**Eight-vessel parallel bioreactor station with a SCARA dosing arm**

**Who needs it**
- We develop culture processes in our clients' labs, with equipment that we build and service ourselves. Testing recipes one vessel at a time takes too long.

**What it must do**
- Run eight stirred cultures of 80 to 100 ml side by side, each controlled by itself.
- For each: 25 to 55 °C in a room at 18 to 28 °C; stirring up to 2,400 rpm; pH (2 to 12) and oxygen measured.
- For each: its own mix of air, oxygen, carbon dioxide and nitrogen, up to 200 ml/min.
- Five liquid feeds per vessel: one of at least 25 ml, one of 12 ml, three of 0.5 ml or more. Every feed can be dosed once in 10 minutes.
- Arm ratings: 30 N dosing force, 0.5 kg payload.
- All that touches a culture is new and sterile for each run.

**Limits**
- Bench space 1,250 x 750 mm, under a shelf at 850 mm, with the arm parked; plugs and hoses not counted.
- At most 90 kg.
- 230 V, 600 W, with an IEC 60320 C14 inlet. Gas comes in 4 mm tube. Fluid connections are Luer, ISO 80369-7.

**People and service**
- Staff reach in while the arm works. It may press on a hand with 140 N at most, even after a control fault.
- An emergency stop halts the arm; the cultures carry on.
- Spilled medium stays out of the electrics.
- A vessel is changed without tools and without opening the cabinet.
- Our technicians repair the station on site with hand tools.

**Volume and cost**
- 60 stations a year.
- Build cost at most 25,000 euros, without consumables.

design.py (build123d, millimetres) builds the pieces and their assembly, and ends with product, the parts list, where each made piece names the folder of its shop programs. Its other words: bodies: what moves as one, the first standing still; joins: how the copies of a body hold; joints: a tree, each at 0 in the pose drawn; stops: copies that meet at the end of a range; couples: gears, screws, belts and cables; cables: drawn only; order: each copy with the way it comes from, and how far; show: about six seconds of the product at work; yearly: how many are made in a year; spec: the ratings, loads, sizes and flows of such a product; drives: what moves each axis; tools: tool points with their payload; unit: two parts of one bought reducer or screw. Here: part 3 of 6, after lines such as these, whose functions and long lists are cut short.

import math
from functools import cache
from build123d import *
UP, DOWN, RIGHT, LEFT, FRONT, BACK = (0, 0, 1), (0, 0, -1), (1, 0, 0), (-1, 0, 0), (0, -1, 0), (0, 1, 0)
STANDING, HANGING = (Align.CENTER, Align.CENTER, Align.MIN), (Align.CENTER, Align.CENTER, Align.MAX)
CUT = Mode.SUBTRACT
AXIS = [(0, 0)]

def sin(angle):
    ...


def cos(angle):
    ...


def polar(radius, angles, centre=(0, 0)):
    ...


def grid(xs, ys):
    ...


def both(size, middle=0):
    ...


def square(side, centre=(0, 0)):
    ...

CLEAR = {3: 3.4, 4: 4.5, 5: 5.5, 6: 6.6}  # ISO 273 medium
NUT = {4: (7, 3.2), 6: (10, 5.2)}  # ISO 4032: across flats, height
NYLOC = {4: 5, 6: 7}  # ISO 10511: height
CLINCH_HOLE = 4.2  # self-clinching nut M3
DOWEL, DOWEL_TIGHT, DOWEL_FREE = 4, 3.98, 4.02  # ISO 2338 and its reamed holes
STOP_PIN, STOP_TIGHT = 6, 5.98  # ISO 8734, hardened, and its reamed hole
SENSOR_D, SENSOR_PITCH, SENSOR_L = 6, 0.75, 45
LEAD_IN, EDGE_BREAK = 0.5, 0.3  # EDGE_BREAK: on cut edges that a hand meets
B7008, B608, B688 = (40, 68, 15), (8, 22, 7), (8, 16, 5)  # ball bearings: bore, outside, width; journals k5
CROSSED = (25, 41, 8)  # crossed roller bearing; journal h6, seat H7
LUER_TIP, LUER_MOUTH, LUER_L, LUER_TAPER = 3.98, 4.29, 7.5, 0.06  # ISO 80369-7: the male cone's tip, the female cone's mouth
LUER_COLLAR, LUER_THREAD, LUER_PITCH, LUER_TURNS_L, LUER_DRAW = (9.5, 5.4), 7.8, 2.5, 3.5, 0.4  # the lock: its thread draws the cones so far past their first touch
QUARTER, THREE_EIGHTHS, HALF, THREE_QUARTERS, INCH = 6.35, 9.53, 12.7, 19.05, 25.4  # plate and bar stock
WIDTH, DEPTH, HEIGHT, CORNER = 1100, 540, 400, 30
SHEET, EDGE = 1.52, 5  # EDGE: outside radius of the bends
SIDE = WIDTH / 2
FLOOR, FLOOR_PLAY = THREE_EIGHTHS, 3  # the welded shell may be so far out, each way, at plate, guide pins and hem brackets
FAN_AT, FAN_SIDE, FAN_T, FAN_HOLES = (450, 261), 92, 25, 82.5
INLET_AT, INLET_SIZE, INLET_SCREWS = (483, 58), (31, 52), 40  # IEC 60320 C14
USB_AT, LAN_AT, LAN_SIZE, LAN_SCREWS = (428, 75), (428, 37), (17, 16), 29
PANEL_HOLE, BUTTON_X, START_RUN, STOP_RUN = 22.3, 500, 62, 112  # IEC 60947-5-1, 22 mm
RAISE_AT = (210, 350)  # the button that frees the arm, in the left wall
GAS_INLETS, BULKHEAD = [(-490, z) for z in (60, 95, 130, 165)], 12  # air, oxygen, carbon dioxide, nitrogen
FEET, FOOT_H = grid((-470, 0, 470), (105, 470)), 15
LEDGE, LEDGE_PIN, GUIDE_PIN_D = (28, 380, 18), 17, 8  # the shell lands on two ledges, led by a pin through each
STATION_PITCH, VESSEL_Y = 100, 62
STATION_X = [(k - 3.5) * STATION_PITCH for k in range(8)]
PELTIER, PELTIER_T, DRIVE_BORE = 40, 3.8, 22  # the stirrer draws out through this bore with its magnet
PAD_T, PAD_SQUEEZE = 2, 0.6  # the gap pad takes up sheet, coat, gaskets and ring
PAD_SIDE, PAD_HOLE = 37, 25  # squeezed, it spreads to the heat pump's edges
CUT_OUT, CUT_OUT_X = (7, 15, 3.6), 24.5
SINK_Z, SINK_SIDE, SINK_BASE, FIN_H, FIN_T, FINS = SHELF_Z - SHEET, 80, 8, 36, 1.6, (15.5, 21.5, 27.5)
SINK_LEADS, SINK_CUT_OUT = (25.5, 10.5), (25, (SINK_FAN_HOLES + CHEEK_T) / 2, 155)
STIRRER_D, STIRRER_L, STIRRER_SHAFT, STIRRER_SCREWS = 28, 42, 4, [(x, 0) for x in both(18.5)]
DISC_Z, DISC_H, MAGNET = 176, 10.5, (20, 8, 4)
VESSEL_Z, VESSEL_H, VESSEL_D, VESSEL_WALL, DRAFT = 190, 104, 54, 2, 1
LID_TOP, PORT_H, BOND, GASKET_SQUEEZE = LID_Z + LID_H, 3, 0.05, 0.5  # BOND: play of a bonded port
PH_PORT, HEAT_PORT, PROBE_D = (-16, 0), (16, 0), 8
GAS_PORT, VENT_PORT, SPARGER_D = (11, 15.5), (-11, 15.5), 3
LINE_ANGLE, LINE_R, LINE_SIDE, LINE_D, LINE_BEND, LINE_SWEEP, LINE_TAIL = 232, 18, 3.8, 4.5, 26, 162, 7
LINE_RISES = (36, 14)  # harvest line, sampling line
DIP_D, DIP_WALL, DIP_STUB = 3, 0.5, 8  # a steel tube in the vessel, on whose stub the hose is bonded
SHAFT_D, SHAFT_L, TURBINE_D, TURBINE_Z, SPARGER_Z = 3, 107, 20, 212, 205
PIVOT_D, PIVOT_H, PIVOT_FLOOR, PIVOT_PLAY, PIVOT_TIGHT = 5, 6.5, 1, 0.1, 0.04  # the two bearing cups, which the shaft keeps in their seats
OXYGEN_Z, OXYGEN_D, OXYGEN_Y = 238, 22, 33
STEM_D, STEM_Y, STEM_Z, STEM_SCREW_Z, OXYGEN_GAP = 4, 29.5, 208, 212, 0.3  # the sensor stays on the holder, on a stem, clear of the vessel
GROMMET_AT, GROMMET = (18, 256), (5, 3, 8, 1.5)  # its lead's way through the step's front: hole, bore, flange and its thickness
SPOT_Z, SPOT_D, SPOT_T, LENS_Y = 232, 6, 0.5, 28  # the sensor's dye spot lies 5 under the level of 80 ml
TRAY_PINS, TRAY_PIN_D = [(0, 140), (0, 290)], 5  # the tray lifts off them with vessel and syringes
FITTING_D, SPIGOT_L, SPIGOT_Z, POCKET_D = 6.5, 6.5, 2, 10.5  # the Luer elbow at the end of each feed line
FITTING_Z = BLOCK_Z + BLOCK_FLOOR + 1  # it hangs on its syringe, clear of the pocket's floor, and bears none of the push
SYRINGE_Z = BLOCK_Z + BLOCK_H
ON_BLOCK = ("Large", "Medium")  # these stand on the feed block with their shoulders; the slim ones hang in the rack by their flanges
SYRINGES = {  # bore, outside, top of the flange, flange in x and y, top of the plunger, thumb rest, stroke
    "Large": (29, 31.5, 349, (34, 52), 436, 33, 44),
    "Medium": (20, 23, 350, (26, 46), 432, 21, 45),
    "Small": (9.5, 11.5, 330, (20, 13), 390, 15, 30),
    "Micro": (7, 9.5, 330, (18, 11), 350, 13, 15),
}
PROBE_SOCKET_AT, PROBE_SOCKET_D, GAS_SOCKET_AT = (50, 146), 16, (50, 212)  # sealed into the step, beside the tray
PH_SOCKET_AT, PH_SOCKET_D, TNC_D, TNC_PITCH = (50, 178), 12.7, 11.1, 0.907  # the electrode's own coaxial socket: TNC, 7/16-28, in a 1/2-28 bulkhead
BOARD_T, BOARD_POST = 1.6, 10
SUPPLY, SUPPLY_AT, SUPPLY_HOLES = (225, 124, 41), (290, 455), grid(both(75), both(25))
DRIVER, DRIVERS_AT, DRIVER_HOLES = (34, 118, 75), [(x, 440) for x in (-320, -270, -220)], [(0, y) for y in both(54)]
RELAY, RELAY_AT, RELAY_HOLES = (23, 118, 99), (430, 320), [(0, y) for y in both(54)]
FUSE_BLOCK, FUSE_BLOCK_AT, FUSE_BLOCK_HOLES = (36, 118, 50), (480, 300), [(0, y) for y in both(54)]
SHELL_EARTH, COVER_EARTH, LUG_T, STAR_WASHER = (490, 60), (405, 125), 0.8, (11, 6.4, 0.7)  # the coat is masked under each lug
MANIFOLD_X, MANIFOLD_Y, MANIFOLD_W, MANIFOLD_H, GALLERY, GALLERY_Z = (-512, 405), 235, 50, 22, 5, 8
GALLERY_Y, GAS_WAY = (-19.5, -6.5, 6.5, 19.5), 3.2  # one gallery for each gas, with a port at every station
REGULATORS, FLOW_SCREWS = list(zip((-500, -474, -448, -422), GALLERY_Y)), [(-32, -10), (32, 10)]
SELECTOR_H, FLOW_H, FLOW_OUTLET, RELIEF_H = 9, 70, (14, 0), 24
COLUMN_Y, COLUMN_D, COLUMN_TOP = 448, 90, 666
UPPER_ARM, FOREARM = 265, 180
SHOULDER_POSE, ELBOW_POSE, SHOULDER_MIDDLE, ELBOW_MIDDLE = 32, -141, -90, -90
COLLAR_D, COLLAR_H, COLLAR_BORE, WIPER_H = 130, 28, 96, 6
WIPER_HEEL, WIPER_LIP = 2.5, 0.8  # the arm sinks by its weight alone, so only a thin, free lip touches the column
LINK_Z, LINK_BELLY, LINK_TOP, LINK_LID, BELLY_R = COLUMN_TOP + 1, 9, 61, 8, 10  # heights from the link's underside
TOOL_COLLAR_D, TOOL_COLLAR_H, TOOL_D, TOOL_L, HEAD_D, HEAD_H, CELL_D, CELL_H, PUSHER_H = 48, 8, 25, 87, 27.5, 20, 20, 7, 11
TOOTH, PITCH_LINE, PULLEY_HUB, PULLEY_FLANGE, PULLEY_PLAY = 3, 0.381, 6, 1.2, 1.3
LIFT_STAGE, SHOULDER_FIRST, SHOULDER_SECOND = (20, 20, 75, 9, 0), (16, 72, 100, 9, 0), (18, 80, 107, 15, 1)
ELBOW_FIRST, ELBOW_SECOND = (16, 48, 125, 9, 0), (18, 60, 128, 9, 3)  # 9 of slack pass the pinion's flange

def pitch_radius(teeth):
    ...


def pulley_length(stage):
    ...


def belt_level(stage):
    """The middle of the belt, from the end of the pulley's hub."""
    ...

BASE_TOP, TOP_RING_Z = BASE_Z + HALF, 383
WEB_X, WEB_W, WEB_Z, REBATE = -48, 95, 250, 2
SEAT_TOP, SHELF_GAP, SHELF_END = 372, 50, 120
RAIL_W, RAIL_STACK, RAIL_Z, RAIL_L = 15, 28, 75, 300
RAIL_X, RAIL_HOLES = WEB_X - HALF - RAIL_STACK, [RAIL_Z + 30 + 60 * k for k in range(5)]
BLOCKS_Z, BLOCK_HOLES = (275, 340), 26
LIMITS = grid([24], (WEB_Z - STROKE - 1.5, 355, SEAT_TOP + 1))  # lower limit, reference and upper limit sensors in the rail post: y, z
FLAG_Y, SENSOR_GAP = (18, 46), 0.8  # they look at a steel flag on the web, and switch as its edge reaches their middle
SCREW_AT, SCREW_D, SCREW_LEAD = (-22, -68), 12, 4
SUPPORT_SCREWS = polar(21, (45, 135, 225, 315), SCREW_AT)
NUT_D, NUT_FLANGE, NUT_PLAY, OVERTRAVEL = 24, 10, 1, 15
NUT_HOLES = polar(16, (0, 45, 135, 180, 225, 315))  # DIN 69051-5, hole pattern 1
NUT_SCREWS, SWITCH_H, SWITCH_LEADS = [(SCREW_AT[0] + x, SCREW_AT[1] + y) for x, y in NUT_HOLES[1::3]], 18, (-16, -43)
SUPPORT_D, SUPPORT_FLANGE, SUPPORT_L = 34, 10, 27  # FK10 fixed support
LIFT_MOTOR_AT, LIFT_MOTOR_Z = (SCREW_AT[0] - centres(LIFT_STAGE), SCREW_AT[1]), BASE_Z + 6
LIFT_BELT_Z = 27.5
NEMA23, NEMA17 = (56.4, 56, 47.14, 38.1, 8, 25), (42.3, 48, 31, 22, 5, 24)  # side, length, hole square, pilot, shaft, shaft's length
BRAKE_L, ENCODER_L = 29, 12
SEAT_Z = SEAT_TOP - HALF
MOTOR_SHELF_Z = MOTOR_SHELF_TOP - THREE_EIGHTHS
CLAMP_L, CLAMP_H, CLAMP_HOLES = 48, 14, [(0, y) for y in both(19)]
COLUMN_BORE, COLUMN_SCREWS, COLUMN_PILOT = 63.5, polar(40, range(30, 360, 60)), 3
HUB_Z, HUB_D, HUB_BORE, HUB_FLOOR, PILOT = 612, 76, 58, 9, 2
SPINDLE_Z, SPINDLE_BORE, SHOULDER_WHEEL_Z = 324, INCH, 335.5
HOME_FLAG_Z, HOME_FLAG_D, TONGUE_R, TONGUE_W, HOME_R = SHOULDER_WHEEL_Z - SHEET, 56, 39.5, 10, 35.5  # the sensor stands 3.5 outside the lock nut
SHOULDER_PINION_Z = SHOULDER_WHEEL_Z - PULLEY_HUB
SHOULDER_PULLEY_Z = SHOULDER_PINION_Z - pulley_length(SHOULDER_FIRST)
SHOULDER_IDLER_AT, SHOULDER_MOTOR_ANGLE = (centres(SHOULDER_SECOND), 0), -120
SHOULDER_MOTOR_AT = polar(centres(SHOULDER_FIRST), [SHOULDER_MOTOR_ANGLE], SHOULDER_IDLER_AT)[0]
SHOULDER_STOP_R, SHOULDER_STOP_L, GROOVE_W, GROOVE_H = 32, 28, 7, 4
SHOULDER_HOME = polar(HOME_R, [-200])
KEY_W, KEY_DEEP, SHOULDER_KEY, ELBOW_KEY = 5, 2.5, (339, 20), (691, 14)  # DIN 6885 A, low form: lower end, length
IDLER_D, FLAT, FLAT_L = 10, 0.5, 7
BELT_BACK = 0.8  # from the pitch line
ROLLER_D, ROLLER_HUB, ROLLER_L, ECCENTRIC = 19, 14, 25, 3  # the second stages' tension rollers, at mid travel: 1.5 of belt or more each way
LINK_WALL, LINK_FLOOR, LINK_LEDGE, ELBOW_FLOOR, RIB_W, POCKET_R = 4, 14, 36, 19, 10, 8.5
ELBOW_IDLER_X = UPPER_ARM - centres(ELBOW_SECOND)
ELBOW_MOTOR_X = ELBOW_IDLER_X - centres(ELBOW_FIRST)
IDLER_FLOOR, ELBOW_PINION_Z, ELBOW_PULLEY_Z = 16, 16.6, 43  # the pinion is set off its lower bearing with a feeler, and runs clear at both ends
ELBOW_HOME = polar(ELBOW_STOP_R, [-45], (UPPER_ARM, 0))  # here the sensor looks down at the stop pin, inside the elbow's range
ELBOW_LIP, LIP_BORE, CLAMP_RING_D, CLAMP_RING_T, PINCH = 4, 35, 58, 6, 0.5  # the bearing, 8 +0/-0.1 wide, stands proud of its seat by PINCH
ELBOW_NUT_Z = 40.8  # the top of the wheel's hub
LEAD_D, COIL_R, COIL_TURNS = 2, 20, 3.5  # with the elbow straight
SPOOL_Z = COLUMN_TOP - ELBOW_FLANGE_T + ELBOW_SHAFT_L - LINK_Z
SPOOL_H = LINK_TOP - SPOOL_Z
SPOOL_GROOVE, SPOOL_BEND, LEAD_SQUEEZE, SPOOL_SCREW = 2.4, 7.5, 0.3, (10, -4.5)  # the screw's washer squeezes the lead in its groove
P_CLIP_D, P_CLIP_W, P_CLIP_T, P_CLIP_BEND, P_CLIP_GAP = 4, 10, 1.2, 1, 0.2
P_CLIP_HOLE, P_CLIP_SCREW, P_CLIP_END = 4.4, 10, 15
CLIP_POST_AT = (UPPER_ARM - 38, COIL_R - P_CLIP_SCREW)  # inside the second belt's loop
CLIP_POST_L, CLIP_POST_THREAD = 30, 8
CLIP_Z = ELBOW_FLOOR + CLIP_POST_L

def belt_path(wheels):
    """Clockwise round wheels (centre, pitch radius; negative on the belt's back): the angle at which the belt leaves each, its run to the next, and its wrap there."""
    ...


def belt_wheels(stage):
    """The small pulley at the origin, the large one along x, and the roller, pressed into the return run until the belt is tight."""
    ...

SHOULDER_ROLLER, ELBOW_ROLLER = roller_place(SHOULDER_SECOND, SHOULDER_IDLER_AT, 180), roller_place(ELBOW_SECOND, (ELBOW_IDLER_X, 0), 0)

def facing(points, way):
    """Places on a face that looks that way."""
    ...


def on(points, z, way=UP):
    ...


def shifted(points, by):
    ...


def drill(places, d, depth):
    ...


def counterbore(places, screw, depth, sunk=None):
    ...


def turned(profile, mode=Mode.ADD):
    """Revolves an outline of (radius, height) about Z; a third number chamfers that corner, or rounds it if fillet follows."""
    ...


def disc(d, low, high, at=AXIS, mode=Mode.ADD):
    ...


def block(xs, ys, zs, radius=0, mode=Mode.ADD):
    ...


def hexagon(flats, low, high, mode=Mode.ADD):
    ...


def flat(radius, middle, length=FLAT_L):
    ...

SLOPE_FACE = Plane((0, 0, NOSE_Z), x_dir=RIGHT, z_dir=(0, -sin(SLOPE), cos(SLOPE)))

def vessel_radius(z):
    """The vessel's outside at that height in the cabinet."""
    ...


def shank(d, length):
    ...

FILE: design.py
@cache
def make_set_screw(length):
    with BuildPart() as screw:
        turned([*shank(3, length), (1.5, 0), (0, 0)])
        hexagon(1.5, -1.5, 0, CUT)
    return screw.part


@cache
def make_nut(d, flats, height):
    with BuildPart() as nut:
        hexagon(flats, 0, height)
        disc(d, 0, height, mode=CUT)
    return nut.part

@cache
def make_nyloc(d):
    flats, height = NUT[d]
    with BuildPart() as nut:
        hexagon(flats, 0, height)
        turned([(0, height), (0.47 * flats, height), (0.4 * flats, NYLOC[d]), (0, NYLOC[d])])
        disc(d, 0, NYLOC[d], mode=CUT)
    return nut.part


@cache
def make_ring(d, bore, height):
    with BuildPart() as ring:
        Cylinder(d / 2, height, align=STANDING)
        if bore:
            disc(bore, 0, height, mode=CUT)
    return ring.part


def make_lock_nut(thread, d, height):
    with BuildPart() as nut:
        turned([(thread / 2, 0), (d / 2, 0, 1), (d / 2, height, 1), (thread / 2, height)])
        with PolarLocations(d / 2, 4):
            Box(4, 4, height, align=STANDING, mode=CUT)
    return nut.part


@cache
def make_clinch_nut():
    with BuildPart() as nut:
        turned([(1.5, -0.9), (CLINCH_HOLE / 2, -0.9), (CLINCH_HOLE / 2, 0), (3.15, 0), (3.15, 1.5), (1.5, 1.5)])
    return nut.part


@cache
def make_dowel(length, d=DOWEL):
    with BuildPart() as pin:
        turned([(0, 0), (d / 2, 0, 0.4), (d / 2, length, 0.4), (0, length)])
    return pin.part


def make_key(length):
    """From its lower end, with its back on x = 0."""
    with BuildPart() as key:
        with BuildSketch(Plane.YZ):
            with Locations((0, length / 2)):
                SlotOverall(length, KEY_W, rotation=90)
        extrude(amount=KEY_W)
    return key.part


def make_board_post():
    with BuildPart() as post:
        hexagon(5.5, 0, BOARD_POST)
        disc(3, -6, 0)
        drill(on(AXIS, BOARD_POST), 3, 6)
    return post.part


def make_clip_post():
    with BuildPart() as post:
        hexagon(NUT[4][0], 0, CLIP_POST_L)
        turned([*shank(4, CLIP_POST_THREAD), (2, 0), (0, 0)])
        drill(on(AXIS, CLIP_POST_L), 4, CLIP_POST_THREAD)
    return post.part


def make_standoff(length):
    with BuildPart() as post:
        Cylinder(4, length, align=STANDING)
        drill(on(AXIS, length) + on(AXIS, 0, DOWN), 4, 10)
    return post.part


def make_guide_screw():
    """From its shoulder."""
    length = NUT_FLANGE + OVERTRAVEL
    with BuildPart() as screw:
        turned([*shank(3, 7), (1.5, 0), (2, 0), (2, length), (3.5, length), (3.5, length + 3, 0.3), (0, length + 3)])
        hexagon(2, length + 1, length + 3, CUT)
    return screw.part


def make_guide_pin():
    with BuildPart() as pin:
        turned([*shank(5, 8), (2.5, 0), (GUIDE_PIN_D / 2, 0), (GUIDE_PIN_D / 2, 18), (1, 30), (0, 30)])
    return pin.part


def make_tray_pin():
    """From the sheet's underside."""
    radius, length = TRAY_PIN_D / 2, 8
    with BuildPart() as pin:
        turned([(0, -0.4), (radius + 0.8, -0.4), (radius + 0.8, 0), (radius, 0), (radius, length - 3), (1, length), (0, length)])
    return pin.part


def make_ring_terminal():
    with BuildPart() as lug:
        disc(12, 0, LUG_T)
        block((0, 14), both(2.5), (0, LUG_T))
        block((11, 21), both(2.5), (0, 4), 1)
        disc(6.4, 0, LUG_T, mode=CUT)
    return lug.part


# ================================================================ bought parts: bearings and drives
def race(size):
    return size[0] + 0.32 * (size[1] - size[0])


@cache
def make_inner_ring(size):
    with BuildPart() as ring:
        turned([(size[0] / 2, 0, 0.3), (race(size) / 2, 0), (race(size) / 2, size[2]), (size[0] / 2, size[2], 0.3)])
    return ring.part


@cache
def make_outer_ring(size):
    with BuildPart() as ring:
        turned([(race(size) / 2 + 0.2, 0), (size[1] / 2, 0, 0.3), (size[1] / 2, size[2], 0.3), (race(size) / 2 + 0.2, size[2])])
    return ring.part


def toothed_rim(teeth, belt, low):
    """Teeth between two flanges; one groove lies on x."""
    radius, face = pitch_radius(teeth) - PITCH_LINE, belt + PULLEY_PLAY
    with BuildSketch(Plane.XY.offset(low + PULLEY_FLANGE)) as rim:
        Circle(radius)
        with PolarLocations(radius, teeth):
            Polygon((0.2, 1.12), (-1.28, 0.65), (-1.28, -0.65), (0.2, -1.12), align=None, mode=CUT)
    extrude(rim.sketch, amount=face)
    for z in (low, low + PULLEY_FLANGE + face):
        disc(2 * radius + 3.5, z, z + PULLEY_FLANGE)


def hub_d(bore):
    return bore + 7


@cache
def make_pulley(stage, which, bore):
    """From its hub's end; the set screws lie on x, over the shaft's flat, and on y."""
    with BuildPart() as pulley:
        toothed_rim(stage[which], stage[3], PULLEY_HUB)
        disc(hub_d(bore), 0, PULLEY_HUB)
        disc(bore, 0, pulley_length(stage), mode=CUT)
        drill(facing([(hub_d(bore) / 2, 0, PULLEY_HUB / 2)], RIGHT) + facing([(0, hub_d(bore) / 2, PULLEY_HUB / 2)], BACK), 3, hub_d(bore) / 2 - 1.6)
    return pulley.part


def keyed_bore(bore, low, high):
    disc(bore, low, high, mode=CUT)
    block((0, bore / 2 + KEY_W - KEY_DEEP + 0.2), both(KEY_W / 2), (low, high), mode=CUT)


def make_shoulder_wheel():
    length = SEAT_TOP - COLUMN_PILOT - SHOULDER_WHEEL_Z
    with BuildPart() as wheel:
        toothed_rim(SHOULDER_SECOND[1], SHOULDER_SECOND[3], 0)
        disc(48, 0, length)
        keyed_bore(B7008[0] + 0.02, 0, length)
        drill(on(polar(SHOULDER_STOP_R, [0]), length), STOP_TIGHT, length)
    return wheel.part


def make_elbow_wheel():
    low = ELBOW_PINION_Z + PULLEY_HUB - ELBOW_FLOOR
    with BuildPart() as wheel:
        toothed_rim(ELBOW_SECOND[1], ELBOW_SECOND[3], low)
        disc(28.5, 0, low)
        disc(38, low, ELBOW_NUT_Z - ELBOW_FLOOR)
        keyed_bore(CROSSED[0] + 0.02, 0, ELBOW_NUT_Z - ELBOW_FLOOR)
    return wheel.part


def meshing(stage, heading, large_turn):
    """Where the belt's first tooth lies and how the small pulley stands, if the large one lies toward heading and is turned so."""
    leave, run, _ = belt_path(belt_wheels(stage))[0]
    first = (run + math.radians(leave - large_turn + heading) * pitch_radius(stage[1])) % TOOTH
    return first, heading + leave - math.degrees(first / pitch_radius(stage[0]))


def make_belt(stage, first):
    """The small pulley turns about the origin, the large one lies along x."""
    wheels = belt_wheels(stage)
    legs = list(zip(wheels, wheels[1:] + wheels[:1], belt_path(wheels)))
    rim = lambda wheel, angle, out: polar(wheel[1] + out, [angle], wheel[0])[0]

    def along(s, out):
        s %= stage[2] * TOOTH
        for wheel, following, (leave, run, wrap) in legs * 2:
            if s < run:
                return polar(s, [leave - 90], rim(wheel, leave, out))[0]
            s -= run
            if s < (arc := math.radians(wrap) * abs(following[1])):
                return rim(following, leave - math.degrees(s / following[1]), out)
            s -= arc

    tooth = [(-0.9, 0), (-0.45, 1.1), (0.45, 1.1), (0.9, 0)]
    inside = Wire.make_polygon([along(first + k * TOOTH + s, -PITCH_LINE - deep) for k in range(stage[2]) for s, deep in tooth])
    with BuildLine() as back:
        for wheel, following, (leave, run, wrap) in legs:
            Line(rim(wheel, leave, BELT_BACK), rim(following, leave, BELT_BACK))
            ThreePointArc(*[rim(following, leave - share * math.copysign(wrap, following[1]), BELT_BACK) for share in (0, 0.5, 1)])
    with BuildPart() as belt:
        extrude(Face(back.wire(), [inside]), amount=stage[3], dir=UP)
    return belt.part


def make_roller_hub():
    """About its screw, from the face that it stands on; the hexagon turns it into the belt."""
    with BuildPart() as hub:
        disc(ROLLER_HUB + 2, 0, 3.9, [(ECCENTRIC, 0)])
        disc(ROLLER_HUB, 0, ROLLER_L - 2.4, [(ECCENTRIC, 0)])
        with BuildSketch(Plane.XY.offset(ROLLER_L - 2.4)):
            with Locations((ECCENTRIC, 0)):
                RegularPolygon(ROLLER_HUB / 2 + 0.5, 6, major_radius=False)
        extrude(amount=2.4)
        disc(4.3, 0, ROLLER_L, mode=CUT)
    return hub.part


def motor_body(size, low, high, corner=4):
    with BuildSketch(Plane.XY.offset(low)) as plan:
        Rectangle(size[0], size[0])
        chamfer(plan.vertices(), corner)
    extrude(plan.sketch, amount=high - low)


def motor_core(size):
    disc(size[3], 0, 1.6)
    disc(size[4] + 0.1, -size[1], 1.6, mode=CUT)
    disc(size[0] * 0.6 + 0.4, 8 - size[1], -8, mode=CUT)


MOTOR_LEAD, ENCODER_LEAD, BUSH_L = (15, -15), (0, 6), 2  # flying leads leave the rear faces along the shaft, and end in keyed plugs


def make_arm_motor():
    with BuildPart() as motor:
        motor_body(NEMA17, -NEMA17[1], 0)
        disc(5.5, -NEMA17[1] - BUSH_L, -NEMA17[1], [MOTOR_LEAD])
        motor_core(NEMA17)
        drill(on(square(NEMA17[2]), 0), 3, 4.5)
    return motor.part


def make_lift_motor():
    with BuildPart() as motor:
        motor_body(NEMA23, -5, 0, 2)
        motor_body(NEMA23, -NEMA23[1], -5, 15)
        block((-NEMA23[0] / 2 - 5, 0), both(8), (-NEMA23[1], 8 - NEMA23[1]))  # keyed socket
        motor_core(NEMA23)
        drill(on(square(NEMA23[2]), 0), 5.1, 5)
    return motor.part


def make_rotor(size, tail):
    """Shaft and rotor of a stepper; the tail runs on through brake and encoder."""
    shaft, drum = size[4] / 2, size[0] * 0.3
    with BuildPart() as rotor:
        turned([(0, -size[1] - tail), (shaft, -size[1] - tail), (shaft, 8.1 - size[1]), (drum, 8.1 - size[1]), (drum, -8.1), (shaft, -8.1), (shaft, size[5], 0.3), (0, size[5])])
        flat(shaft, size[5] - 9, 18)
    return rotor.part


def make_encoder(size):
    with BuildPart() as encoder:
        turned([(0, -ENCODER_L), (size[0] * 0.38, -ENCODER_L, 1), (size[0] * 0.38, 0), (size[4] / 2 + 0.1, 0), (size[4] / 2 + 0.1, -8), (0, -8)])
        disc(5.5, -ENCODER_L - BUSH_L, -ENCODER_L, [ENCODER_LEAD])
    return encoder.part


def make_lift_brake():
    bore = NEMA23[4] / 2 + 0.1
    with BuildPart() as brake:
        turned([(bore, 0), (28, 0), (28, -4), (22, -4), (22, -8), (28, -8), (28, -BRAKE_L, 1), (bore, -BRAKE_L)])
    return brake.part


SCREW_Z = BASE_TOP + SUPPORT_FLANGE
SCREW_L, JOURNAL_L, DRIVE_END = TOP_RING_Z - SCREW_Z, 36, 18


def make_ball_screw():
    end = -JOURNAL_L - DRIVE_END
    with BuildPart() as screw:
        turned([(0, end), (4, end, LEAD_IN), (4, -JOURNAL_L), (5, -JOURNAL_L), (5, 0), (SCREW_D / 2, 0), (SCREW_D / 2, SCREW_L), (B608[0] / 2, SCREW_L),
                (B608[0] / 2, SCREW_L + B608[2] + 2, LEAD_IN), (0, SCREW_L + B608[2] + 2)])
        flat(4, end + 5, 10)
    return screw.part


def make_ball_nut():
    with BuildPart() as nut:
        disc(40, 0, NUT_FLANGE)
        block(both(20), both(15), (0, NUT_FLANGE), mode=Mode.INTERSECT)
        disc(NUT_D, -30, 0)
        disc(SCREW_D, -30, NUT_FLANGE, mode=CUT)
        drill(on(NUT_HOLES, NUT_FLANGE), CLEAR[4], NUT_FLANGE)
    return nut.part


def make_nut_switch():
    with BuildPart() as switch:
        turned([(0, -THREE_EIGHTHS), (1.25, -THREE_EIGHTHS), (1.25, -8), (2.5, -8), (2.5, 0), (3, 0), (3, SWITCH_H, 0.5), (0, SWITCH_H)])
        hexagon(7, 0, 3)
    return switch.part


def make_screw_support():
    with BuildPart() as support:
        block(both(21), both(21), (0, SUPPORT_FLANGE), 4)
        disc(SUPPORT_D, SUPPORT_FLANGE - SUPPORT_L, 0)
        disc(19.1, SUPPORT_FLANGE - SUPPORT_L, SUPPORT_FLANGE, mode=CUT)
        disc(26.1, -12, 4, mode=CUT)
        drill(on(shifted(SUPPORT_SCREWS, [-v for v in SCREW_AT]), SUPPORT_FLANGE), CLEAR[4], SUPPORT_FLANGE)
    return support.part


def make_support_sleeve():
    with BuildPart() as sleeve:
        disc(19, SUPPORT_FLANGE - SUPPORT_L, SUPPORT_FLANGE)
        disc(26, -11.95, 3.95)
        disc(10, SUPPORT_FLANGE - SUPPORT_L, SUPPORT_FLANGE, mode=CUT)
    return sleeve.part


def rail_section(play):
    half = [(0, RAIL_W / 2), (5, RAIL_W / 2), (7, 5.5), (9.5, 5.5), (11.5, RAIL_W / 2), (14, RAIL_W / 2), (RAIL_W, 6.5)]
    with BuildSketch() as section:
        Polygon(*[(x, -y) for x, y in half], *half[::-1], align=None)
        if play:
            offset(amount=play, kind=Kind.INTERSECTION)
    return section.sketch


def make_rail():
    with BuildPart() as rail:
        extrude(rail_section(0), amount=RAIL_L, dir=UP)
        counterbore(facing([(RAIL_W, 0, z - RAIL_Z) for z in RAIL_HOLES], RIGHT), 4, RAIL_W, 5.3)
    return rail.part


def make_rail_block():
    with BuildPart() as slider:
        block((4.3, RAIL_STACK), both(17), both(19.7))
        block((4.3, RAIL_STACK - 1.2), both(16.5), both(30.7))
        extrude(rail_section(0.03), amount=31, both=True, mode=CUT)
        drill(facing([(RAIL_STACK, y, z) for y, z in square(BLOCK_HOLES)], RIGHT), 4, 5)
    return slider.part


def make_buffer(d, height, thread, stud):
    with BuildPart() as buffer:
        turned([(0, -stud), (thread / 2, -stud), (thread / 2, 0), (d / 2, 0), (d / 2, height, 1), (0, height)])
    return buffer.part


def make_sensor():
    with BuildPart() as sensor:
        turned([(0, -SENSOR_L), (SENSOR_D / 2, -SENSOR_L, 0.3), (SENSOR_D / 2, 0, 0.3), (0, 0)])
    return sensor.part


def make_wiper():
    """Slides down the column into the collar once the shell is on, and stands on the deck."""
    with BuildPart() as wiper:
        back, tip = COLLAR_BORE / 2 + 0.15, COLUMN_D / 2 - 0.3  # both press
        heel = COLUMN_D / 2 + 1
        turned([(heel, 0), (back, 0), (back, WIPER_H), (back - WIPER_LIP, WIPER_H), (back - WIPER_LIP, WIPER_HEEL),
                (heel + WIPER_LIP, WIPER_HEEL), (tip + WIPER_LIP, WIPER_H), (tip, WIPER_H), (heel, WIPER_HEEL)])
    return wiper.part


def make_load_cell():
    with BuildPart() as cell:
        turned([(0, -5), (2, -5), (2, 0), (CELL_D / 2, 0, 0.3), (CELL_D / 2, CELL_H, 0.3), (2, CELL_H), (2, CELL_H + 8), (0, CELL_H + 8)])
    return cell.part


# ================================================================ bought parts: electrics and gas
def make_foot():
    with BuildPart() as foot:
        turned([(2.65, 0), (15, 0), (12.5, -FOOT_H), (5.5, -FOOT_H), (5.5, -4.2), (2.65, -4.2)])
    return foot.part


def make_fan(side, holes):
    """Hangs from its outlet face."""
    with BuildPart() as fan:
        for z in (-4, -FAN_T):
            block(both(side / 2), both(side / 2), (z, z + 4), 5)
        disc(side - 0.5, -FAN_T, 0)
        disc(side - 4, -FAN_T, 0, mode=CUT)
        with PolarLocations(0, 2, 45, 180):
            Box(side - 2, 3, 3, align=HANGING)
        disc(0.4 * side, -3, 0)
        disc(8, -FAN_T, 0, square(holes))
        drill(on(square(holes), 0), 4.3, FAN_T)
    return fan.part


def make_fan_rotor(side):
    with BuildPart() as rotor:
        disc(0.4 * side, 1 - FAN_T, -3)
        with Locations((0, 0, -14)), PolarLocations(0.3 * side, 7):
            Box(0.26 * side, 0.26 * side, 1.2, rotation=(40, 0, 0))
    return rotor.part


def panel_socket(size, screws, proud, deep):
    """A socket that is screwed behind the wall; z = 0 is the wall's outside."""
    block(both(size[0] / 2), both(size[1] / 2), (-deep, proud), 2)
    block(both(screws / 2 + 4.5), both(5), (-SHEET - 5, -SHEET), 4)
    drill(on(grid(both(screws / 2), [0]), -SHEET), 3, 5)


def make_mains_inlet():
    with BuildPart() as inlet:
        panel_socket(INLET_SIZE, INLET_SCREWS, 3, 24)
        with BuildSketch(Plane.XY.offset(3)) as mouth:
            with Locations((0, 13.5)):
                Rectangle(24.5, 16.5)
            chamfer(mouth.vertices().group_by(Axis.Y)[-1], 5)
        extrude(amount=-17, mode=CUT)
        for x, y in ((-7, 11.5), (7, 11.5), (0, 15.5)):
            block(both(1, x), both(2, y), (-14, 0))
            block(both(0.4, x), both(2.4, y), (-32, -24))
        block(both(12), (-5, 3), (2, 3), mode=CUT)  # fuse drawer
        block(both(11), (-4, 2), (2, 3))
        block(both(10), (-22, -8), (0, 3), mode=CUT)
    return inlet.part


def make_mains_rocker():
    with BuildPart() as rocker:
        with BuildSketch(Plane.YZ):
            Polygon((-21.5, 0), (-8.5, 0), (-8.5, 3.5), (-15, 3.8), (-21.5, 6), align=None)
        extrude(amount=9.5, both=True)
    return rocker.part


def make_lan_socket():
    with BuildPart() as socket:
        panel_socket(LAN_SIZE, LAN_SCREWS, 0.5, 28)
        block(both(5.9), (-3, 4), (-14, 0.5), mode=CUT)
        block(both(3), (-5.5, -3), (-14, 0.5), mode=CUT)
    return socket.part


def panel_body(collar, height, deep):
    """A collar on the panel's outside, M22 x 1 through it, and the contacts behind."""
    turned([(0, -deep), (10, -deep), (10, -12), (11, -12), (11, 0), (collar / 2, 0), (collar / 2, height, 0.8), (0, height)])


def make_usb_socket():
    with BuildPart() as socket:
        panel_body(29, 3, 26)
        disc(23, 3, 6)
        block(both(7), (10, 18.5), (0, 5), 2.5)  # the cap's hinge
        block(both(6.5), both(2.8), (-6, 6), mode=CUT)
    return socket.part


def make_stop_body():
    with BuildPart() as body:
        panel_body(28, 5, 42)
        disc(17, 5, 10)
    return body.part


def make_stop_head():
    with BuildPart() as head:
        turned([(0, 10), (15, 10, 1), (15, 17), (13, 20), (9, 21.5), (8.5, 20.8), (8, 21.7), (0, 22.5)])
        with Locations((0, 0, 10)), PolarLocations(16.2, 12):
            Cylinder(2, 12, align=STANDING, mode=CUT)
    return head.part


def make_start_body():
    with BuildPart() as body:
        panel_body(24, 4.5, 34)
        hexagon(26, 0, 2.5)
        drill(on(AXIS, 4.5), 18, 2)
    return body.part


def make_gas_inlet():
    with BuildPart() as union:
        hexagon(14, 0, 4)
        disc(11, 4, 12)
        disc(BULKHEAD, -18, 0)
        disc(4, -18, 12, mode=CUT)
    return union.part


def make_gas_regulator():
    with BuildPart() as regulator:
        turned([(1, -6), (3, -6), (3, 0), (8, 0), (8, 6), (11, 6), (11, 36, 1), (5, 36), (5, 48), (2, 48), (2, 38), (1, 38)])
    return regulator.part


def make_selector_valve():
    """Lies between manifold and flow controller: four valves, each from its own gallery to the one outlet on top."""
    with BuildPart() as valve:
        block(both(37), both(MANIFOLD_W / 2), (0, SELECTOR_H), 2)
        for x, y in grid(both(14), both(20)):  # coils
            block(both(10, x), both(5, y), (SELECTOR_H, SELECTOR_H + 26), 1)
        block((27, 35), both(4, -20), (SELECTOR_H, SELECTOR_H + 8))  # keyed socket
        drill(on(grid([0], GALLERY_Y), 0, DOWN) + on(AXIS, SELECTOR_H), GAS_WAY, 4)
        drill(on(FLOW_SCREWS, SELECTOR_H), CLEAR[3], SELECTOR_H)
    return valve.part


def make_relief_valve():
    with BuildPart() as valve:
        turned([(1, -5), (2.5, -5), (2.5, 0), (6, 0), (6, 14, 1), (4.5, 14), (4.5, RELIEF_H), (2, RELIEF_H), (2, 14), (1, 14)])
        drill(facing([(6, 0, 7)], RIGHT), 2, 2)  # vent
    return valve.part


def make_flow_controller():
    with BuildPart() as controller:
        block(both(37), both(14), (0, 5), 2)
        block(both(26), both(14), (5, 62), 2)
        disc(11, 62, FLOW_H, [FLOW_OUTLET])
        drill(on([FLOW_OUTLET], FLOW_H), 5, 7)
        drill(on(AXIS, 0, DOWN), GAS_WAY, 6)
        block((-20, -6), both(3), (62, 68))  # keyed socket
        drill(on(FLOW_SCREWS, 5), CLEAR[3], 5)
    return controller.part


def make_gallery_plug():
    with BuildPart() as plug:
        turned([*shank(6, 6), (3, 0), (5, 0), (5, 3), (0, 3)])
        hexagon(3, 0, 3, CUT)
    return plug.part


def make_supply():
    with BuildPart() as supply:
        block(both(SUPPLY[0] / 2), both(SUPPLY[1] / 2), (0, SUPPLY[2]))
        block((SUPPLY[0] / 2 - 17, SUPPLY[0] / 2), both(SUPPLY[1] / 2 - 2), (12, SUPPLY[2]), mode=CUT)
        for k in range(9):  # screw terminals
            block((SUPPLY[0] / 2 - 15, SUPPLY[0] / 2 - 3), both(4, (k - 4) * 9.5), (12, 24))
        drill(on([(-60, 0)], SUPPLY[2]), 58, 2)
        drill(on(SUPPLY_HOLES, 0, DOWN), 4, 5)
    return supply.part


def footed_case(size, holes):
    block(both(size[0] / 2), both(size[1] / 2), (0, 3))
    block(both(size[0] / 2), both(size[1] / 2 - 11), (3, size[2] - 10))
    for y in both(size[1] / 5):  # plug-in terminals
        block(both(5), both(20, y), (size[2] - 10, size[2]))
    drill(on(holes, 3), CLEAR[4], 3)


def make_driver():
    with BuildPart() as driver:
        footed_case(DRIVER, DRIVER_HOLES)
    return driver.part


def make_safety_relay():
    with BuildPart() as relay:
        footed_case(RELAY, RELAY_HOLES)
    return relay.part


def make_fuse_block():
    with BuildPart() as fuses:
        footed_case(FUSE_BLOCK, FUSE_BLOCK_HOLES)
    return fuses.part


def make_cable_clamp():
    with BuildPart() as clamp:
        block(both(6), both(CLAMP_L / 2), (0, CLAMP_H), 2)
        block(both(7), both(12.6), both(2.1, CLAMP_H / 2), mode=CUT)
        drill(on(CLAMP_HOLES, CLAMP_H), CLEAR[4], CLAMP_H)
    return clamp.part


# The leads in the shoulder shaft are robot cable for a twist of 360 degrees a metre each way. They are laid straight with the arm to the front and turn
# freely in the grip, so that they twist all the way from the web's clamp to the link
SHAFT_CABLES = {"motor": ((0, -5), 3.5), "encoder": ((-5, 0), 3), "home": ((-2.5, 5), LEAD_D), "load cell": ((2.5, 5), LEAD_D)}
GRIP_PLAY = 1


def make_cable_grip():
    with BuildPart() as grip:
        disc(36.4, 0, THREE_EIGHTHS)
        disc(41, THREE_EIGHTHS, THREE_EIGHTHS + 2)
        for place, d in SHAFT_CABLES.values():
            drill(on([place], THREE_EIGHTHS + 2), d + GRIP_PLAY, THREE_EIGHTHS + 2)
    return grip.part


def make_lead_clip():
    """Closed, from its underside; the leads run along y, and the screw lies toward +x."""
    loop, bend = (P_CLIP_D + P_CLIP_T) / 2, P_CLIP_BEND + P_CLIP_T / 2
    lower, middle, upper = P_CLIP_T / 2, P_CLIP_T + P_CLIP_D / 2, 1.5 * P_CLIP_T + P_CLIP_GAP
    fall = math.degrees(math.asin((middle - upper - bend) / (loop + bend)))
    knee = (loop + bend) * cos(fall)
    with BuildPart() as clip:
        with BuildLine(Plane.XZ) as path:
            Line((P_CLIP_END, lower), (0, lower))
            CenterArc((0, middle), loop, -90, -270 - fall)
            CenterArc((knee, upper + bend), bend, 180 - fall, 90 + fall)
            Line((knee, upper), (P_CLIP_END, upper))
        with BuildSketch(Plane((P_CLIP_END, 0, lower), x_dir=BACK, z_dir=LEFT)):
            Rectangle(P_CLIP_W, P_CLIP_T)
        sweep(path=path.line)
        fillet(clip.edges().filter_by(Axis.Z).group_by(Axis.X)[-1], 0.4 * P_CLIP_W)
        disc(P_CLIP_HOLE, 0, middle, [(P_CLIP_SCREW, 0)], CUT)
    return clip.part


SOCKET_H, PLUG_LEADS = 5, (26, 22)  # where the leads enter the plug: in front of the socket, and above the step


def make_probe_socket():
    with BuildPart() as socket:
        hexagon(18, 0, SOCKET_H)
        disc(PROBE_SOCKET_D, -10, 0)
        disc(10, -18, -10)
        drill(on(AXIS, SOCKET_H), 12, 8)
    return socket.part


def make_probe_plug():
    """From the socket's face; the leads leave toward -y."""
    reach, level = PLUG_LEADS[0], PLUG_LEADS[1] - SOCKET_H
    with BuildPart() as plug:
        turned([(0, -7), (6, -7, 0.5), (6, 0), (7.5, 0, 0.5), (7.5, 9, 0.5), (6, 9), (6, level + 6, 2), (0, level + 6)])
        with Locations(*facing([(0, 0, level)], FRONT)):
            Cylinder(5, reach, align=STANDING)
    return plug.part


TNC_H, PH_PLUG_LEAD = 14, (16, 23)  # the socket's top; where the lead enters the plug: in front of the socket, and above the step


def make_ph_socket():
    with BuildPart() as socket:
        turned([(0, -18), (3, -18), (3, -10), (PH_SOCKET_D / 2, -10), (PH_SOCKET_D / 2, 0), (TNC_D / 2, 0), (TNC_D / 2, TNC_H, 0.5), (0, TNC_H)])
        hexagon(16, 0, 3)
    return socket.part


def make_ph_plug():
    """From the step; the lead leaves toward -y."""
    reach, level = PH_PLUG_LEAD
    with BuildPart() as plug:
        turned([(TNC_D / 2, 5), (7.5, 5, 0.5), (7.5, 17, 0.5), (5, 17), (5, level + 5, 1), (0, level + 5), (0, TNC_H), (TNC_D / 2, TNC_H)])
        with Locations(*facing([(0, 0, level)], FRONT)):
            Cylinder(2.5, reach, align=STANDING)
    return plug.part


def make_grommet():
    hole, bore, flange, thick = GROMMET[0] / 2, GROMMET[1] / 2, GROMMET[2] / 2, GROMMET[3]
    with BuildPart() as grommet:
        turned([(bore, -SHEET - thick), (flange, -SHEET - thick, 0.6), (flange, -SHEET), (hole, -SHEET), (hole, 0), (flange, 0), (flange, thick, 0.6), (bore, thick)])
    return grommet.part


# ================================================================ bought parts: culture station
def make_heat_pump():
    with BuildPart() as module:
        block(both(PELTIER / 2), both(PELTIER / 2), (0, PELTIER_T))
        block((PELTIER / 2, SINK_LEADS[0] + 1.5), both(2, SINK_LEADS[1]), (1, PELTIER_T - 1))  # its two leads
        disc(DRIVE_BORE, 0, PELTIER_T, mode=CUT)
    return module.part


def make_gap_pad():
    with BuildPart() as pad:
        block(both(PAD_SIDE / 2), both(PAD_SIDE / 2), (0, PAD_T))
        disc(PAD_HOLE, 0, PAD_T, mode=CUT)
    return pad.part


def make_cut_out():
    with BuildPart() as switch:
        Box(*CUT_OUT, align=HANGING)
    return switch.part


LUER_SEAT = SYRINGE_Z - LUER_L + (LUER_MOUTH - LUER_TIP) / LUER_TAPER + LUER_DRAW  # the height of the female cone's mouth


def make_luer_elbow():
    """A female Luer lock; the feed tube is bonded into the spigot, which points along x."""
    mouth, bore = LUER_SEAT - FITTING_Z, 0.5
    with BuildPart() as elbow:
        disc(FITTING_D, 0, mouth)
        disc(LUER_THREAD, mouth - LUER_TURNS_L, mouth)
        with Locations(*facing([(0, 0, SPIGOT_Z)], RIGHT)):
            Cylinder(1.5, SPIGOT_L, align=STANDING)
            Cylinder(bore, SPIGOT_L, align=STANDING, mode=CUT)
        turned([(0, SPIGOT_Z - bore), (0.8, SPIGOT_Z - bore), (0.8, mouth - LUER_L), ((LUER_MOUTH - LUER_TAPER * LUER_L) / 2, mouth - LUER_L), (LUER_MOUTH / 2, mouth), (0, mouth)], CUT)
    return elbow.part


def make_pivot_ball():
    with BuildPart() as ball:
        Sphere(SHAFT_D / 2, align=STANDING)
    return ball.part


STIRRER_REACH = DISC_Z + DISC_H - MAGNET[2] - SINK_Z + SINK_BASE


def make_stirrer_motor():
    with BuildPart() as motor:
        block(both(23), both(STIRRER_D / 2), (-3, 0), 4)
        disc(STIRRER_D - 0.2, -STIRRER_L, -3)
        disc(12, 0, 2)
        disc(STIRRER_SHAFT + 0.06, 4 - STIRRER_L, 2, mode=CUT)
        disc(14.4, 10 - STIRRER_L, -8, mode=CUT)
        drill(on(STIRRER_SCREWS, 0), CLEAR[3], 3)
    return motor.part


def make_stirrer_rotor():
    with BuildPart() as rotor:
        disc(STIRRER_SHAFT, 5 - STIRRER_L, STIRRER_REACH)
        disc(14, 10.1 - STIRRER_L, -8.1)
    return rotor.part


def make_follower():
    with BuildPart() as follower:
        turned([(4.6, 0), (MAGNET[0] / 2, 0, 1), (MAGNET[0] / 2, 9, 1), ((SHAFT_D + BOND) / 2, 9), ((SHAFT_D + BOND) / 2, PIVOT_H - 0.5), (4.6, PIVOT_H - 0.5)])
    return follower.part

def make_oxygen_sensor():
    """About the vessel's axis; its back is a saddle just off the clear wall, through which its window looks at the spot."""
    with BuildPart() as sensor:
        with Locations(*facing([(0, -OXYGEN_Y, 0)], FRONT)):
            Cylinder(OXYGEN_D / 2, OXYGEN_Y / 2, align=HANGING)
            Cylinder(8, 2, align=HANGING, mode=CUT)
        Cone(*[vessel_radius(z) + OXYGEN_GAP for z in both(OXYGEN_D, OXYGEN_Z)], 2 * OXYGEN_D, mode=CUT)
        disc(STEM_D, STEM_Z - OXYGEN_Z, 1 - OXYGEN_D / 2, [(0, -STEM_Y)])
        drill(facing([(0, 0, SPOT_Z - OXYGEN_Z)], BACK), SPOT_D, LENS_Y)
    return sensor.part


def make_oxygen_spot():
    """About the vessel's axis; the luminescent patch on the inside of the wall, which the culture wets."""
    low, high = [vessel_radius(z) - VESSEL_WALL for z in both(SPOT_D, SPOT_Z)]
    with BuildPart() as spot:
        turned([(low - SPOT_T, -SPOT_D), (low, -SPOT_D), (high, SPOT_D), (high - SPOT_T, SPOT_D)])
        with Locations(*facing([(0, 0, 0)], FRONT)):
            Cylinder(SPOT_D / 2, LENS_Y, align=STANDING, mode=Mode.INTERSECT)
    return spot.part


def make_ph_probe():
    with BuildPart() as probe:
        turned([(0, -95), (PROBE_D / 2, -95, 2), (PROBE_D / 2, 0), (8.5, 0), (8.5, 2.5), (1.75, 2.5), (1.75, 43), (0, 43)])
        hexagon(14, 2.5, 26)
    return probe.part


def make_heat_probe():
    with BuildPart() as probe:
        turned([(0, -90), (1.5, -90, 0.5), (1.5, -6), (PROBE_D / 2, -6), (PROBE_D / 2, 0), (7.5, 0), (7.5, 12), (7, 12.5), (7.5, 13), (7.5, 22), (4, 26), (1.5, 26), (1.5, 58), (0, 58)])
    return probe.part


FILTER_H = 27


def make_filter():
    stem = SPARGER_D / 2
    with BuildPart() as housing:
        turned([(0.8, -2.5), (stem, -2.5), (stem, 0), (2.5, 0), (2.5, 14), (7.5, 15.5), (7.5, 21), (2.5, 22.5), (2.2, FILTER_H), (0.8, FILTER_H)])
    return housing.part


def line_end(rise):
    """The end of a sampling line, from its foot in the lid; z runs on along the tube."""
    way = Vector(sin(LINE_SWEEP), 0, cos(LINE_SWEEP))
    return Plane(Vector(LINE_BEND * (1 - cos(LINE_SWEEP)), 0, rise + LINE_BEND * sin(LINE_SWEEP)) + way * LINE_TAIL, z_dir=way)


def make_line(rise):
    """The hose; its foot is widened over the dip tube's stub."""
    with BuildPart() as tube:
        with BuildLine(Plane.XZ):
            Line((0, PORT_H), (0, rise))
            arc = JernArc((0, rise), (0, 1), LINE_BEND, -LINE_SWEEP)
            PolarLine(arc @ 1, LINE_TAIL, 90 - LINE_SWEEP)
        with BuildSketch(Plane.XY.offset(PORT_H)):
            Circle(LINE_D / 2)
            Circle(LINE_D / 2 - 1, mode=CUT)
        sweep()
        drill(on(AXIS, PORT_H, DOWN), DIP_D + BOND, DIP_STUB)
    return tube.part


def make_pinch_clamp():
    """About the centre of the tube's bend."""
    with BuildPart() as clamp:
        with BuildSketch(Plane.XZ):
            with Locations((0, LINE_BEND - 2.5)):
                RectangleRounded(30, 16, 7)
                RectangleRounded(26.5, 12.5, 5.3, mode=CUT)
            Polygon((-3, LINE_BEND - 9.5), (3, LINE_BEND - 9.5), (0, LINE_BEND - 2.6), align=None)
        extrude(amount=3.7, both=True)
        Torus(LINE_BEND, LINE_D / 2, rotation=(90, 0, 0), mode=CUT)
    return clamp.part


CAP_L, CAP_SOCKET, VALVE_L = 6, 4, 20


def make_luer_cap():
    with BuildPart() as cap:
        turned([(LINE_D / 2, -CAP_SOCKET), (4, -CAP_SOCKET), (4, -2), (5.2, -2), (5.2, CAP_L, 0.8), (0, CAP_L), (0, 0), (LINE_D / 2, 0)])
    return cap.part


def make_sampling_valve():
    with BuildPart() as valve:
        turned([(0, 0), (5.5, 0, 0.8), (5.5, 7), (4.6, 8.5), (5.5, 10), (5.5, VALVE_L - CAP_SOCKET, 1.5), (LINE_D / 2, VALVE_L - CAP_SOCKET), (LINE_D / 2, VALVE_L), (0, VALVE_L)])
    return valve.part


BARREL_FLOOR, PISTON_H, THUMB_T = 4, 5, 2
LEVEL_WINDOW = (16, 3, 313)  # long, wide, height of its middle


def make_barrel(size):
    bore, outside, top, flange = SYRINGES[size][:4]
    length, tip, (collar, skirt) = top - SYRINGE_Z, LUER_TIP / 2, LUER_COLLAR
    shoulder = (outside / 2, 0, 1) if size in ON_BLOCK else (outside / 2, 2.5)
    with BuildPart() as barrel:
        with BuildSketch(Plane.XY.offset(length - 2)):
            SlotOverall(max(flange), min(flange), rotation=90 * (flange[1] > flange[0]))
        extrude(amount=2)
        turned([(0, -LUER_L), (tip, -LUER_L, 0.2), (tip + LUER_TAPER * LUER_L / 2, 0), (LUER_THREAD / 2, 0), (LUER_THREAD / 2, -skirt), (collar / 2, -skirt),
                (collar / 2, 0), shoulder, (outside / 2, length), (0, length)])
        turned([(0, -LUER_L), (1, -LUER_L), (1, BARREL_FLOOR), (bore / 2, BARREL_FLOOR), (bore / 2, length - 1), (bore / 2 - 0.5, length - 1),
                (bore / 2 - 0.5, length), (0, length)], CUT)
        with BuildSketch(Plane.YZ.offset(outside / 2)):  # the level window
            with Locations((0, LEVEL_WINDOW[2] - SYRINGE_Z)):
                SlotOverall(*LEVEL_WINDOW[:2], rotation=90)
        extrude(amount=-0.5, mode=CUT)
    return barrel.part


def piston_z(size):
    return SYRINGE_Z + BARREL_FLOOR + SYRINGES[size][6]


def make_plunger(size):
    bore, top, thumb = SYRINGES[size][0], SYRINGES[size][4], SYRINGES[size][5]
    length, rib = top - piston_z(size), bore / 2 - 0.6
    with BuildPart() as plunger:
        for plane in (Plane.XZ, Plane.YZ):
            with BuildSketch(plane):
                side = [(rib, PISTON_H), (rib, length - 22), (0.68 * rib, length - 12), (0.68 * rib, length - THUMB_T)]
                Polygon(*side, *[(-x, z) for x, z in side[::-1]], align=None)
            extrude(amount=0.5 + bore / 60, both=True)
        disc(bore, 0, PISTON_H)
        turned([(0, length - THUMB_T), (thumb / 2, length - THUMB_T, 0.5), (thumb / 2, length, 0.5), (0, length)])
    return plunger.part


# ================================================================ where things stand
CABINET = Pos(0, 0, FOOT_H)
LIFT = CABINET * Pos(0, COLUMN_Y, 0)
SHOULDER = LIFT * Rot(0, 0, SHOULDER_POSE)
GRIP = LIFT * Rot(0, 0, SHOULDER_MIDDLE)
LINK = SHOULDER * Pos(0, 0, LINK_Z)
ELBOW = SHOULDER * Pos(UPPER_ARM, 0, 0) * Rot(0, 0, ELBOW_POSE)
TOOL = ELBOW * Pos(FOREARM, 0, 0)
STATIONS = [CABINET * Pos(x, 0, 0) for x in STATION_X]
VESSELS = [station * Pos(0, VESSEL_Y, 0) for station in STATIONS]
RIGHT_WALL = CABINET * Plane((SIDE, 0, 0), x_dir=BACK, z_dir=RIGHT).location
REAR_WALL = CABINET * Plane((0, DEPTH, 0), x_dir=RIGHT, z_dir=FRONT).location  # looks inward
FRONT_WALL = CABINET * Plane((0, 0, 0), x_dir=RIGHT, z_dir=FRONT).location
SLOPE_WALL = CABINET * SLOPE_FACE.location
MANIFOLD = CABINET * Pos(0, MANIFOLD_Y, FLOOR)
FLIP = Rot(180, 0, 0)
STIRRER_Z = SINK_Z - SINK_BASE
LINES = [Rot(0, 0, LINE_ANGLE) * Pos(LINE_R, side, LID_TOP) for side in both(LINE_SIDE)]
LINE_ENDS = [foot * line_end(rise).location for foot, rise in zip(LINES, LINE_RISES)]

# The belts' teeth lie in the pulleys' grooves, from each joint back to its motor
LIFT_TOOTH, LIFT_ROTOR_TURN = meshing(LIFT_STAGE, 0, 0)
SHOULDER_TOOTH_2, SHOULDER_IDLER_TURN = meshing(SHOULDER_SECOND, 180, SHOULDER_POSE)
SHOULDER_TOOTH_1, SHOULDER_ROTOR_TURN = meshing(SHOULDER_FIRST, SHOULDER_MOTOR_ANGLE + 180, SHOULDER_IDLER_TURN)
ELBOW_TOOTH_2, ELBOW_IDLER_TURN = meshing(ELBOW_SECOND, 0, ELBOW_POSE)
ELBOW_TOOTH_1, ELBOW_ROTOR_TURN = meshing(ELBOW_FIRST, 0, ELBOW_IDLER_TURN)
LIFT_MOTOR = LIFT * Pos(*LIFT_MOTOR_AT, LIFT_MOTOR_Z) * FLIP
LIFT_ROTOR = LIFT_MOTOR * Rot(0, 0, -LIFT_ROTOR_TURN)
SCREW = LIFT * Pos(*SCREW_AT, 0)
LIFT_PULLEYS = [LIFT_ROTOR * Pos(0, 0, LIFT_MOTOR_Z - LIFT_BELT_Z - belt_level(LIFT_STAGE)), SCREW * Pos(0, 0, LIFT_BELT_Z - belt_level(LIFT_STAGE))]
ARM_MOTORS = [LIFT * Pos(*SHOULDER_MOTOR_AT, MOTOR_SHELF_Z) * Rot(0, 0, 180), LINK * Pos(ELBOW_MOTOR_X, 0, LINK_LEDGE)]
ARM_ROTORS = [motor * Rot(0, 0, turn) for motor, turn in zip(ARM_MOTORS, (SHOULDER_ROTOR_TURN - 180, ELBOW_ROTOR_TURN))]
MOTOR_PULLEYS = [ARM_ROTORS[0] * Pos(0, 0, SHOULDER_PULLEY_Z - MOTOR_SHELF_Z), ARM_ROTORS[1] * Pos(0, 0, ELBOW_PULLEY_Z - LINK_LEDGE)]
SHOULDER_IDLER = LIFT * Pos(*SHOULDER_IDLER_AT, 0) * Rot(0, 0, SHOULDER_IDLER_TURN)
ELBOW_IDLER = LINK * Pos(ELBOW_IDLER_X, 0, 0) * Rot(0, 0, ELBOW_IDLER_TURN)
IDLER_PULLEYS = [SHOULDER_IDLER * Pos(0, 0, SHOULDER_PULLEY_Z), SHOULDER_IDLER * Pos(0, 0, SHOULDER_PINION_Z), ELBOW_IDLER * Pos(0, 0, ELBOW_PULLEY_Z), ELBOW_IDLER * Pos(0, 0, ELBOW_PINION_Z)]
PULLEY_BORES = list(zip(LIFT_PULLEYS + MOTOR_PULLEYS + IDLER_PULLEYS, (NEMA23[4], NEMA23[4], NEMA17[4], NEMA17[4], IDLER_D, IDLER_D, B688[0], IDLER_D)))
SET_SCREW_L = 4
IDLER_BEARINGS = [SHOULDER_IDLER * Pos(0, 0, z) for z in (MOTOR_SHELF_Z, SEAT_Z)] + [ELBOW_IDLER * Pos(0, 0, z) for z in (IDLER_FLOOR - B688[2], LINK_LEDGE)]
SHOULDER_BEARINGS = [LIFT * Pos(0, 0, z) for z in (SEAT_TOP - COLUMN_PILOT, HUB_Z - B7008[2])]
ELBOW_BEARING = LINK * Pos(UPPER_ARM, 0, ELBOW_LIP)
COIL_START, COIL_END = 90, 45  # about the elbow: where the coil begins in the link, and where it meets the groove's bend on the spool
SPOOL = ELBOW * Pos(0, 0, LINK_Z + SPOOL_Z) * Rot(0, 0, COIL_START - 360 * COIL_TURNS - COIL_END)
LEAD_CLIP = LINK * Pos(CLIP_POST_AT[0], COIL_R, CLIP_Z) * Rot(0, 0, -90)
CLIP_WASHER, SPOOL_WASHER = LEAD_CLIP * Pos(P_CLIP_SCREW, 0, 2 * P_CLIP_T + P_CLIP_GAP), SPOOL * Pos(*SPOOL_SCREW, SPOOL_H)
FLAG_X, HOME_SENSOR_Z = WEB_X - HALF - SHEET, HOME_FLAG_Z - SENSOR_GAP
SENSORS = ([LIFT * p for p in facing([(FLAG_X - SENSOR_GAP, y, z) for y, z in LIMITS], RIGHT) + on(SHOULDER_HOME, HOME_SENSOR_Z)]
           + [LINK * Pos(*ELBOW_HOME[0], GROOVE_H) * FLIP])
ROLLERS = [LIFT * Pos(0, 0, SEAT_Z) * SHOULDER_ROLLER * FLIP, LINK * Pos(0, 0, ELBOW_FLOOR) * ELBOW_ROLLER]
SET_SCREWS = [pulley * Rot(0, 0, turn) * facing([(bore / 2 - sunk + SET_SCREW_L, 0, PULLEY_HUB / 2)], RIGHT)[0] for turn, sunk in ((0, FLAT), (90, 0)) for pulley, bore in PULLEY_BORES]
SIDE_PANELS = [RIGHT_WALL * Pos(0, 0, -SHEET), RIGHT_WALL * Pos(0, 0, -WIDTH)]
SIDE_FRAMES = [SIDE_PANELS[0] * Pos(0, 0, -SHEET), SIDE_PANELS[1] * Pos(0, 0, SHEET)]
PANEL_PARTS = [SLOPE_WALL * Pos(BUTTON_X, STOP_RUN), SLOPE_WALL * Pos(BUTTON_X, START_RUN), RIGHT_WALL * Pos(*USB_AT), RIGHT_WALL * Pos(*RAISE_AT, -WIDTH) * FLIP]
REAR_STUDS = [REAR_WALL * Pos(*SHELL_EARTH, SHEET), REAR_WALL * Pos(*COVER_EARTH, 0)]
FAN = RIGHT_WALL * Pos(*FAN_AT, -SHEET)
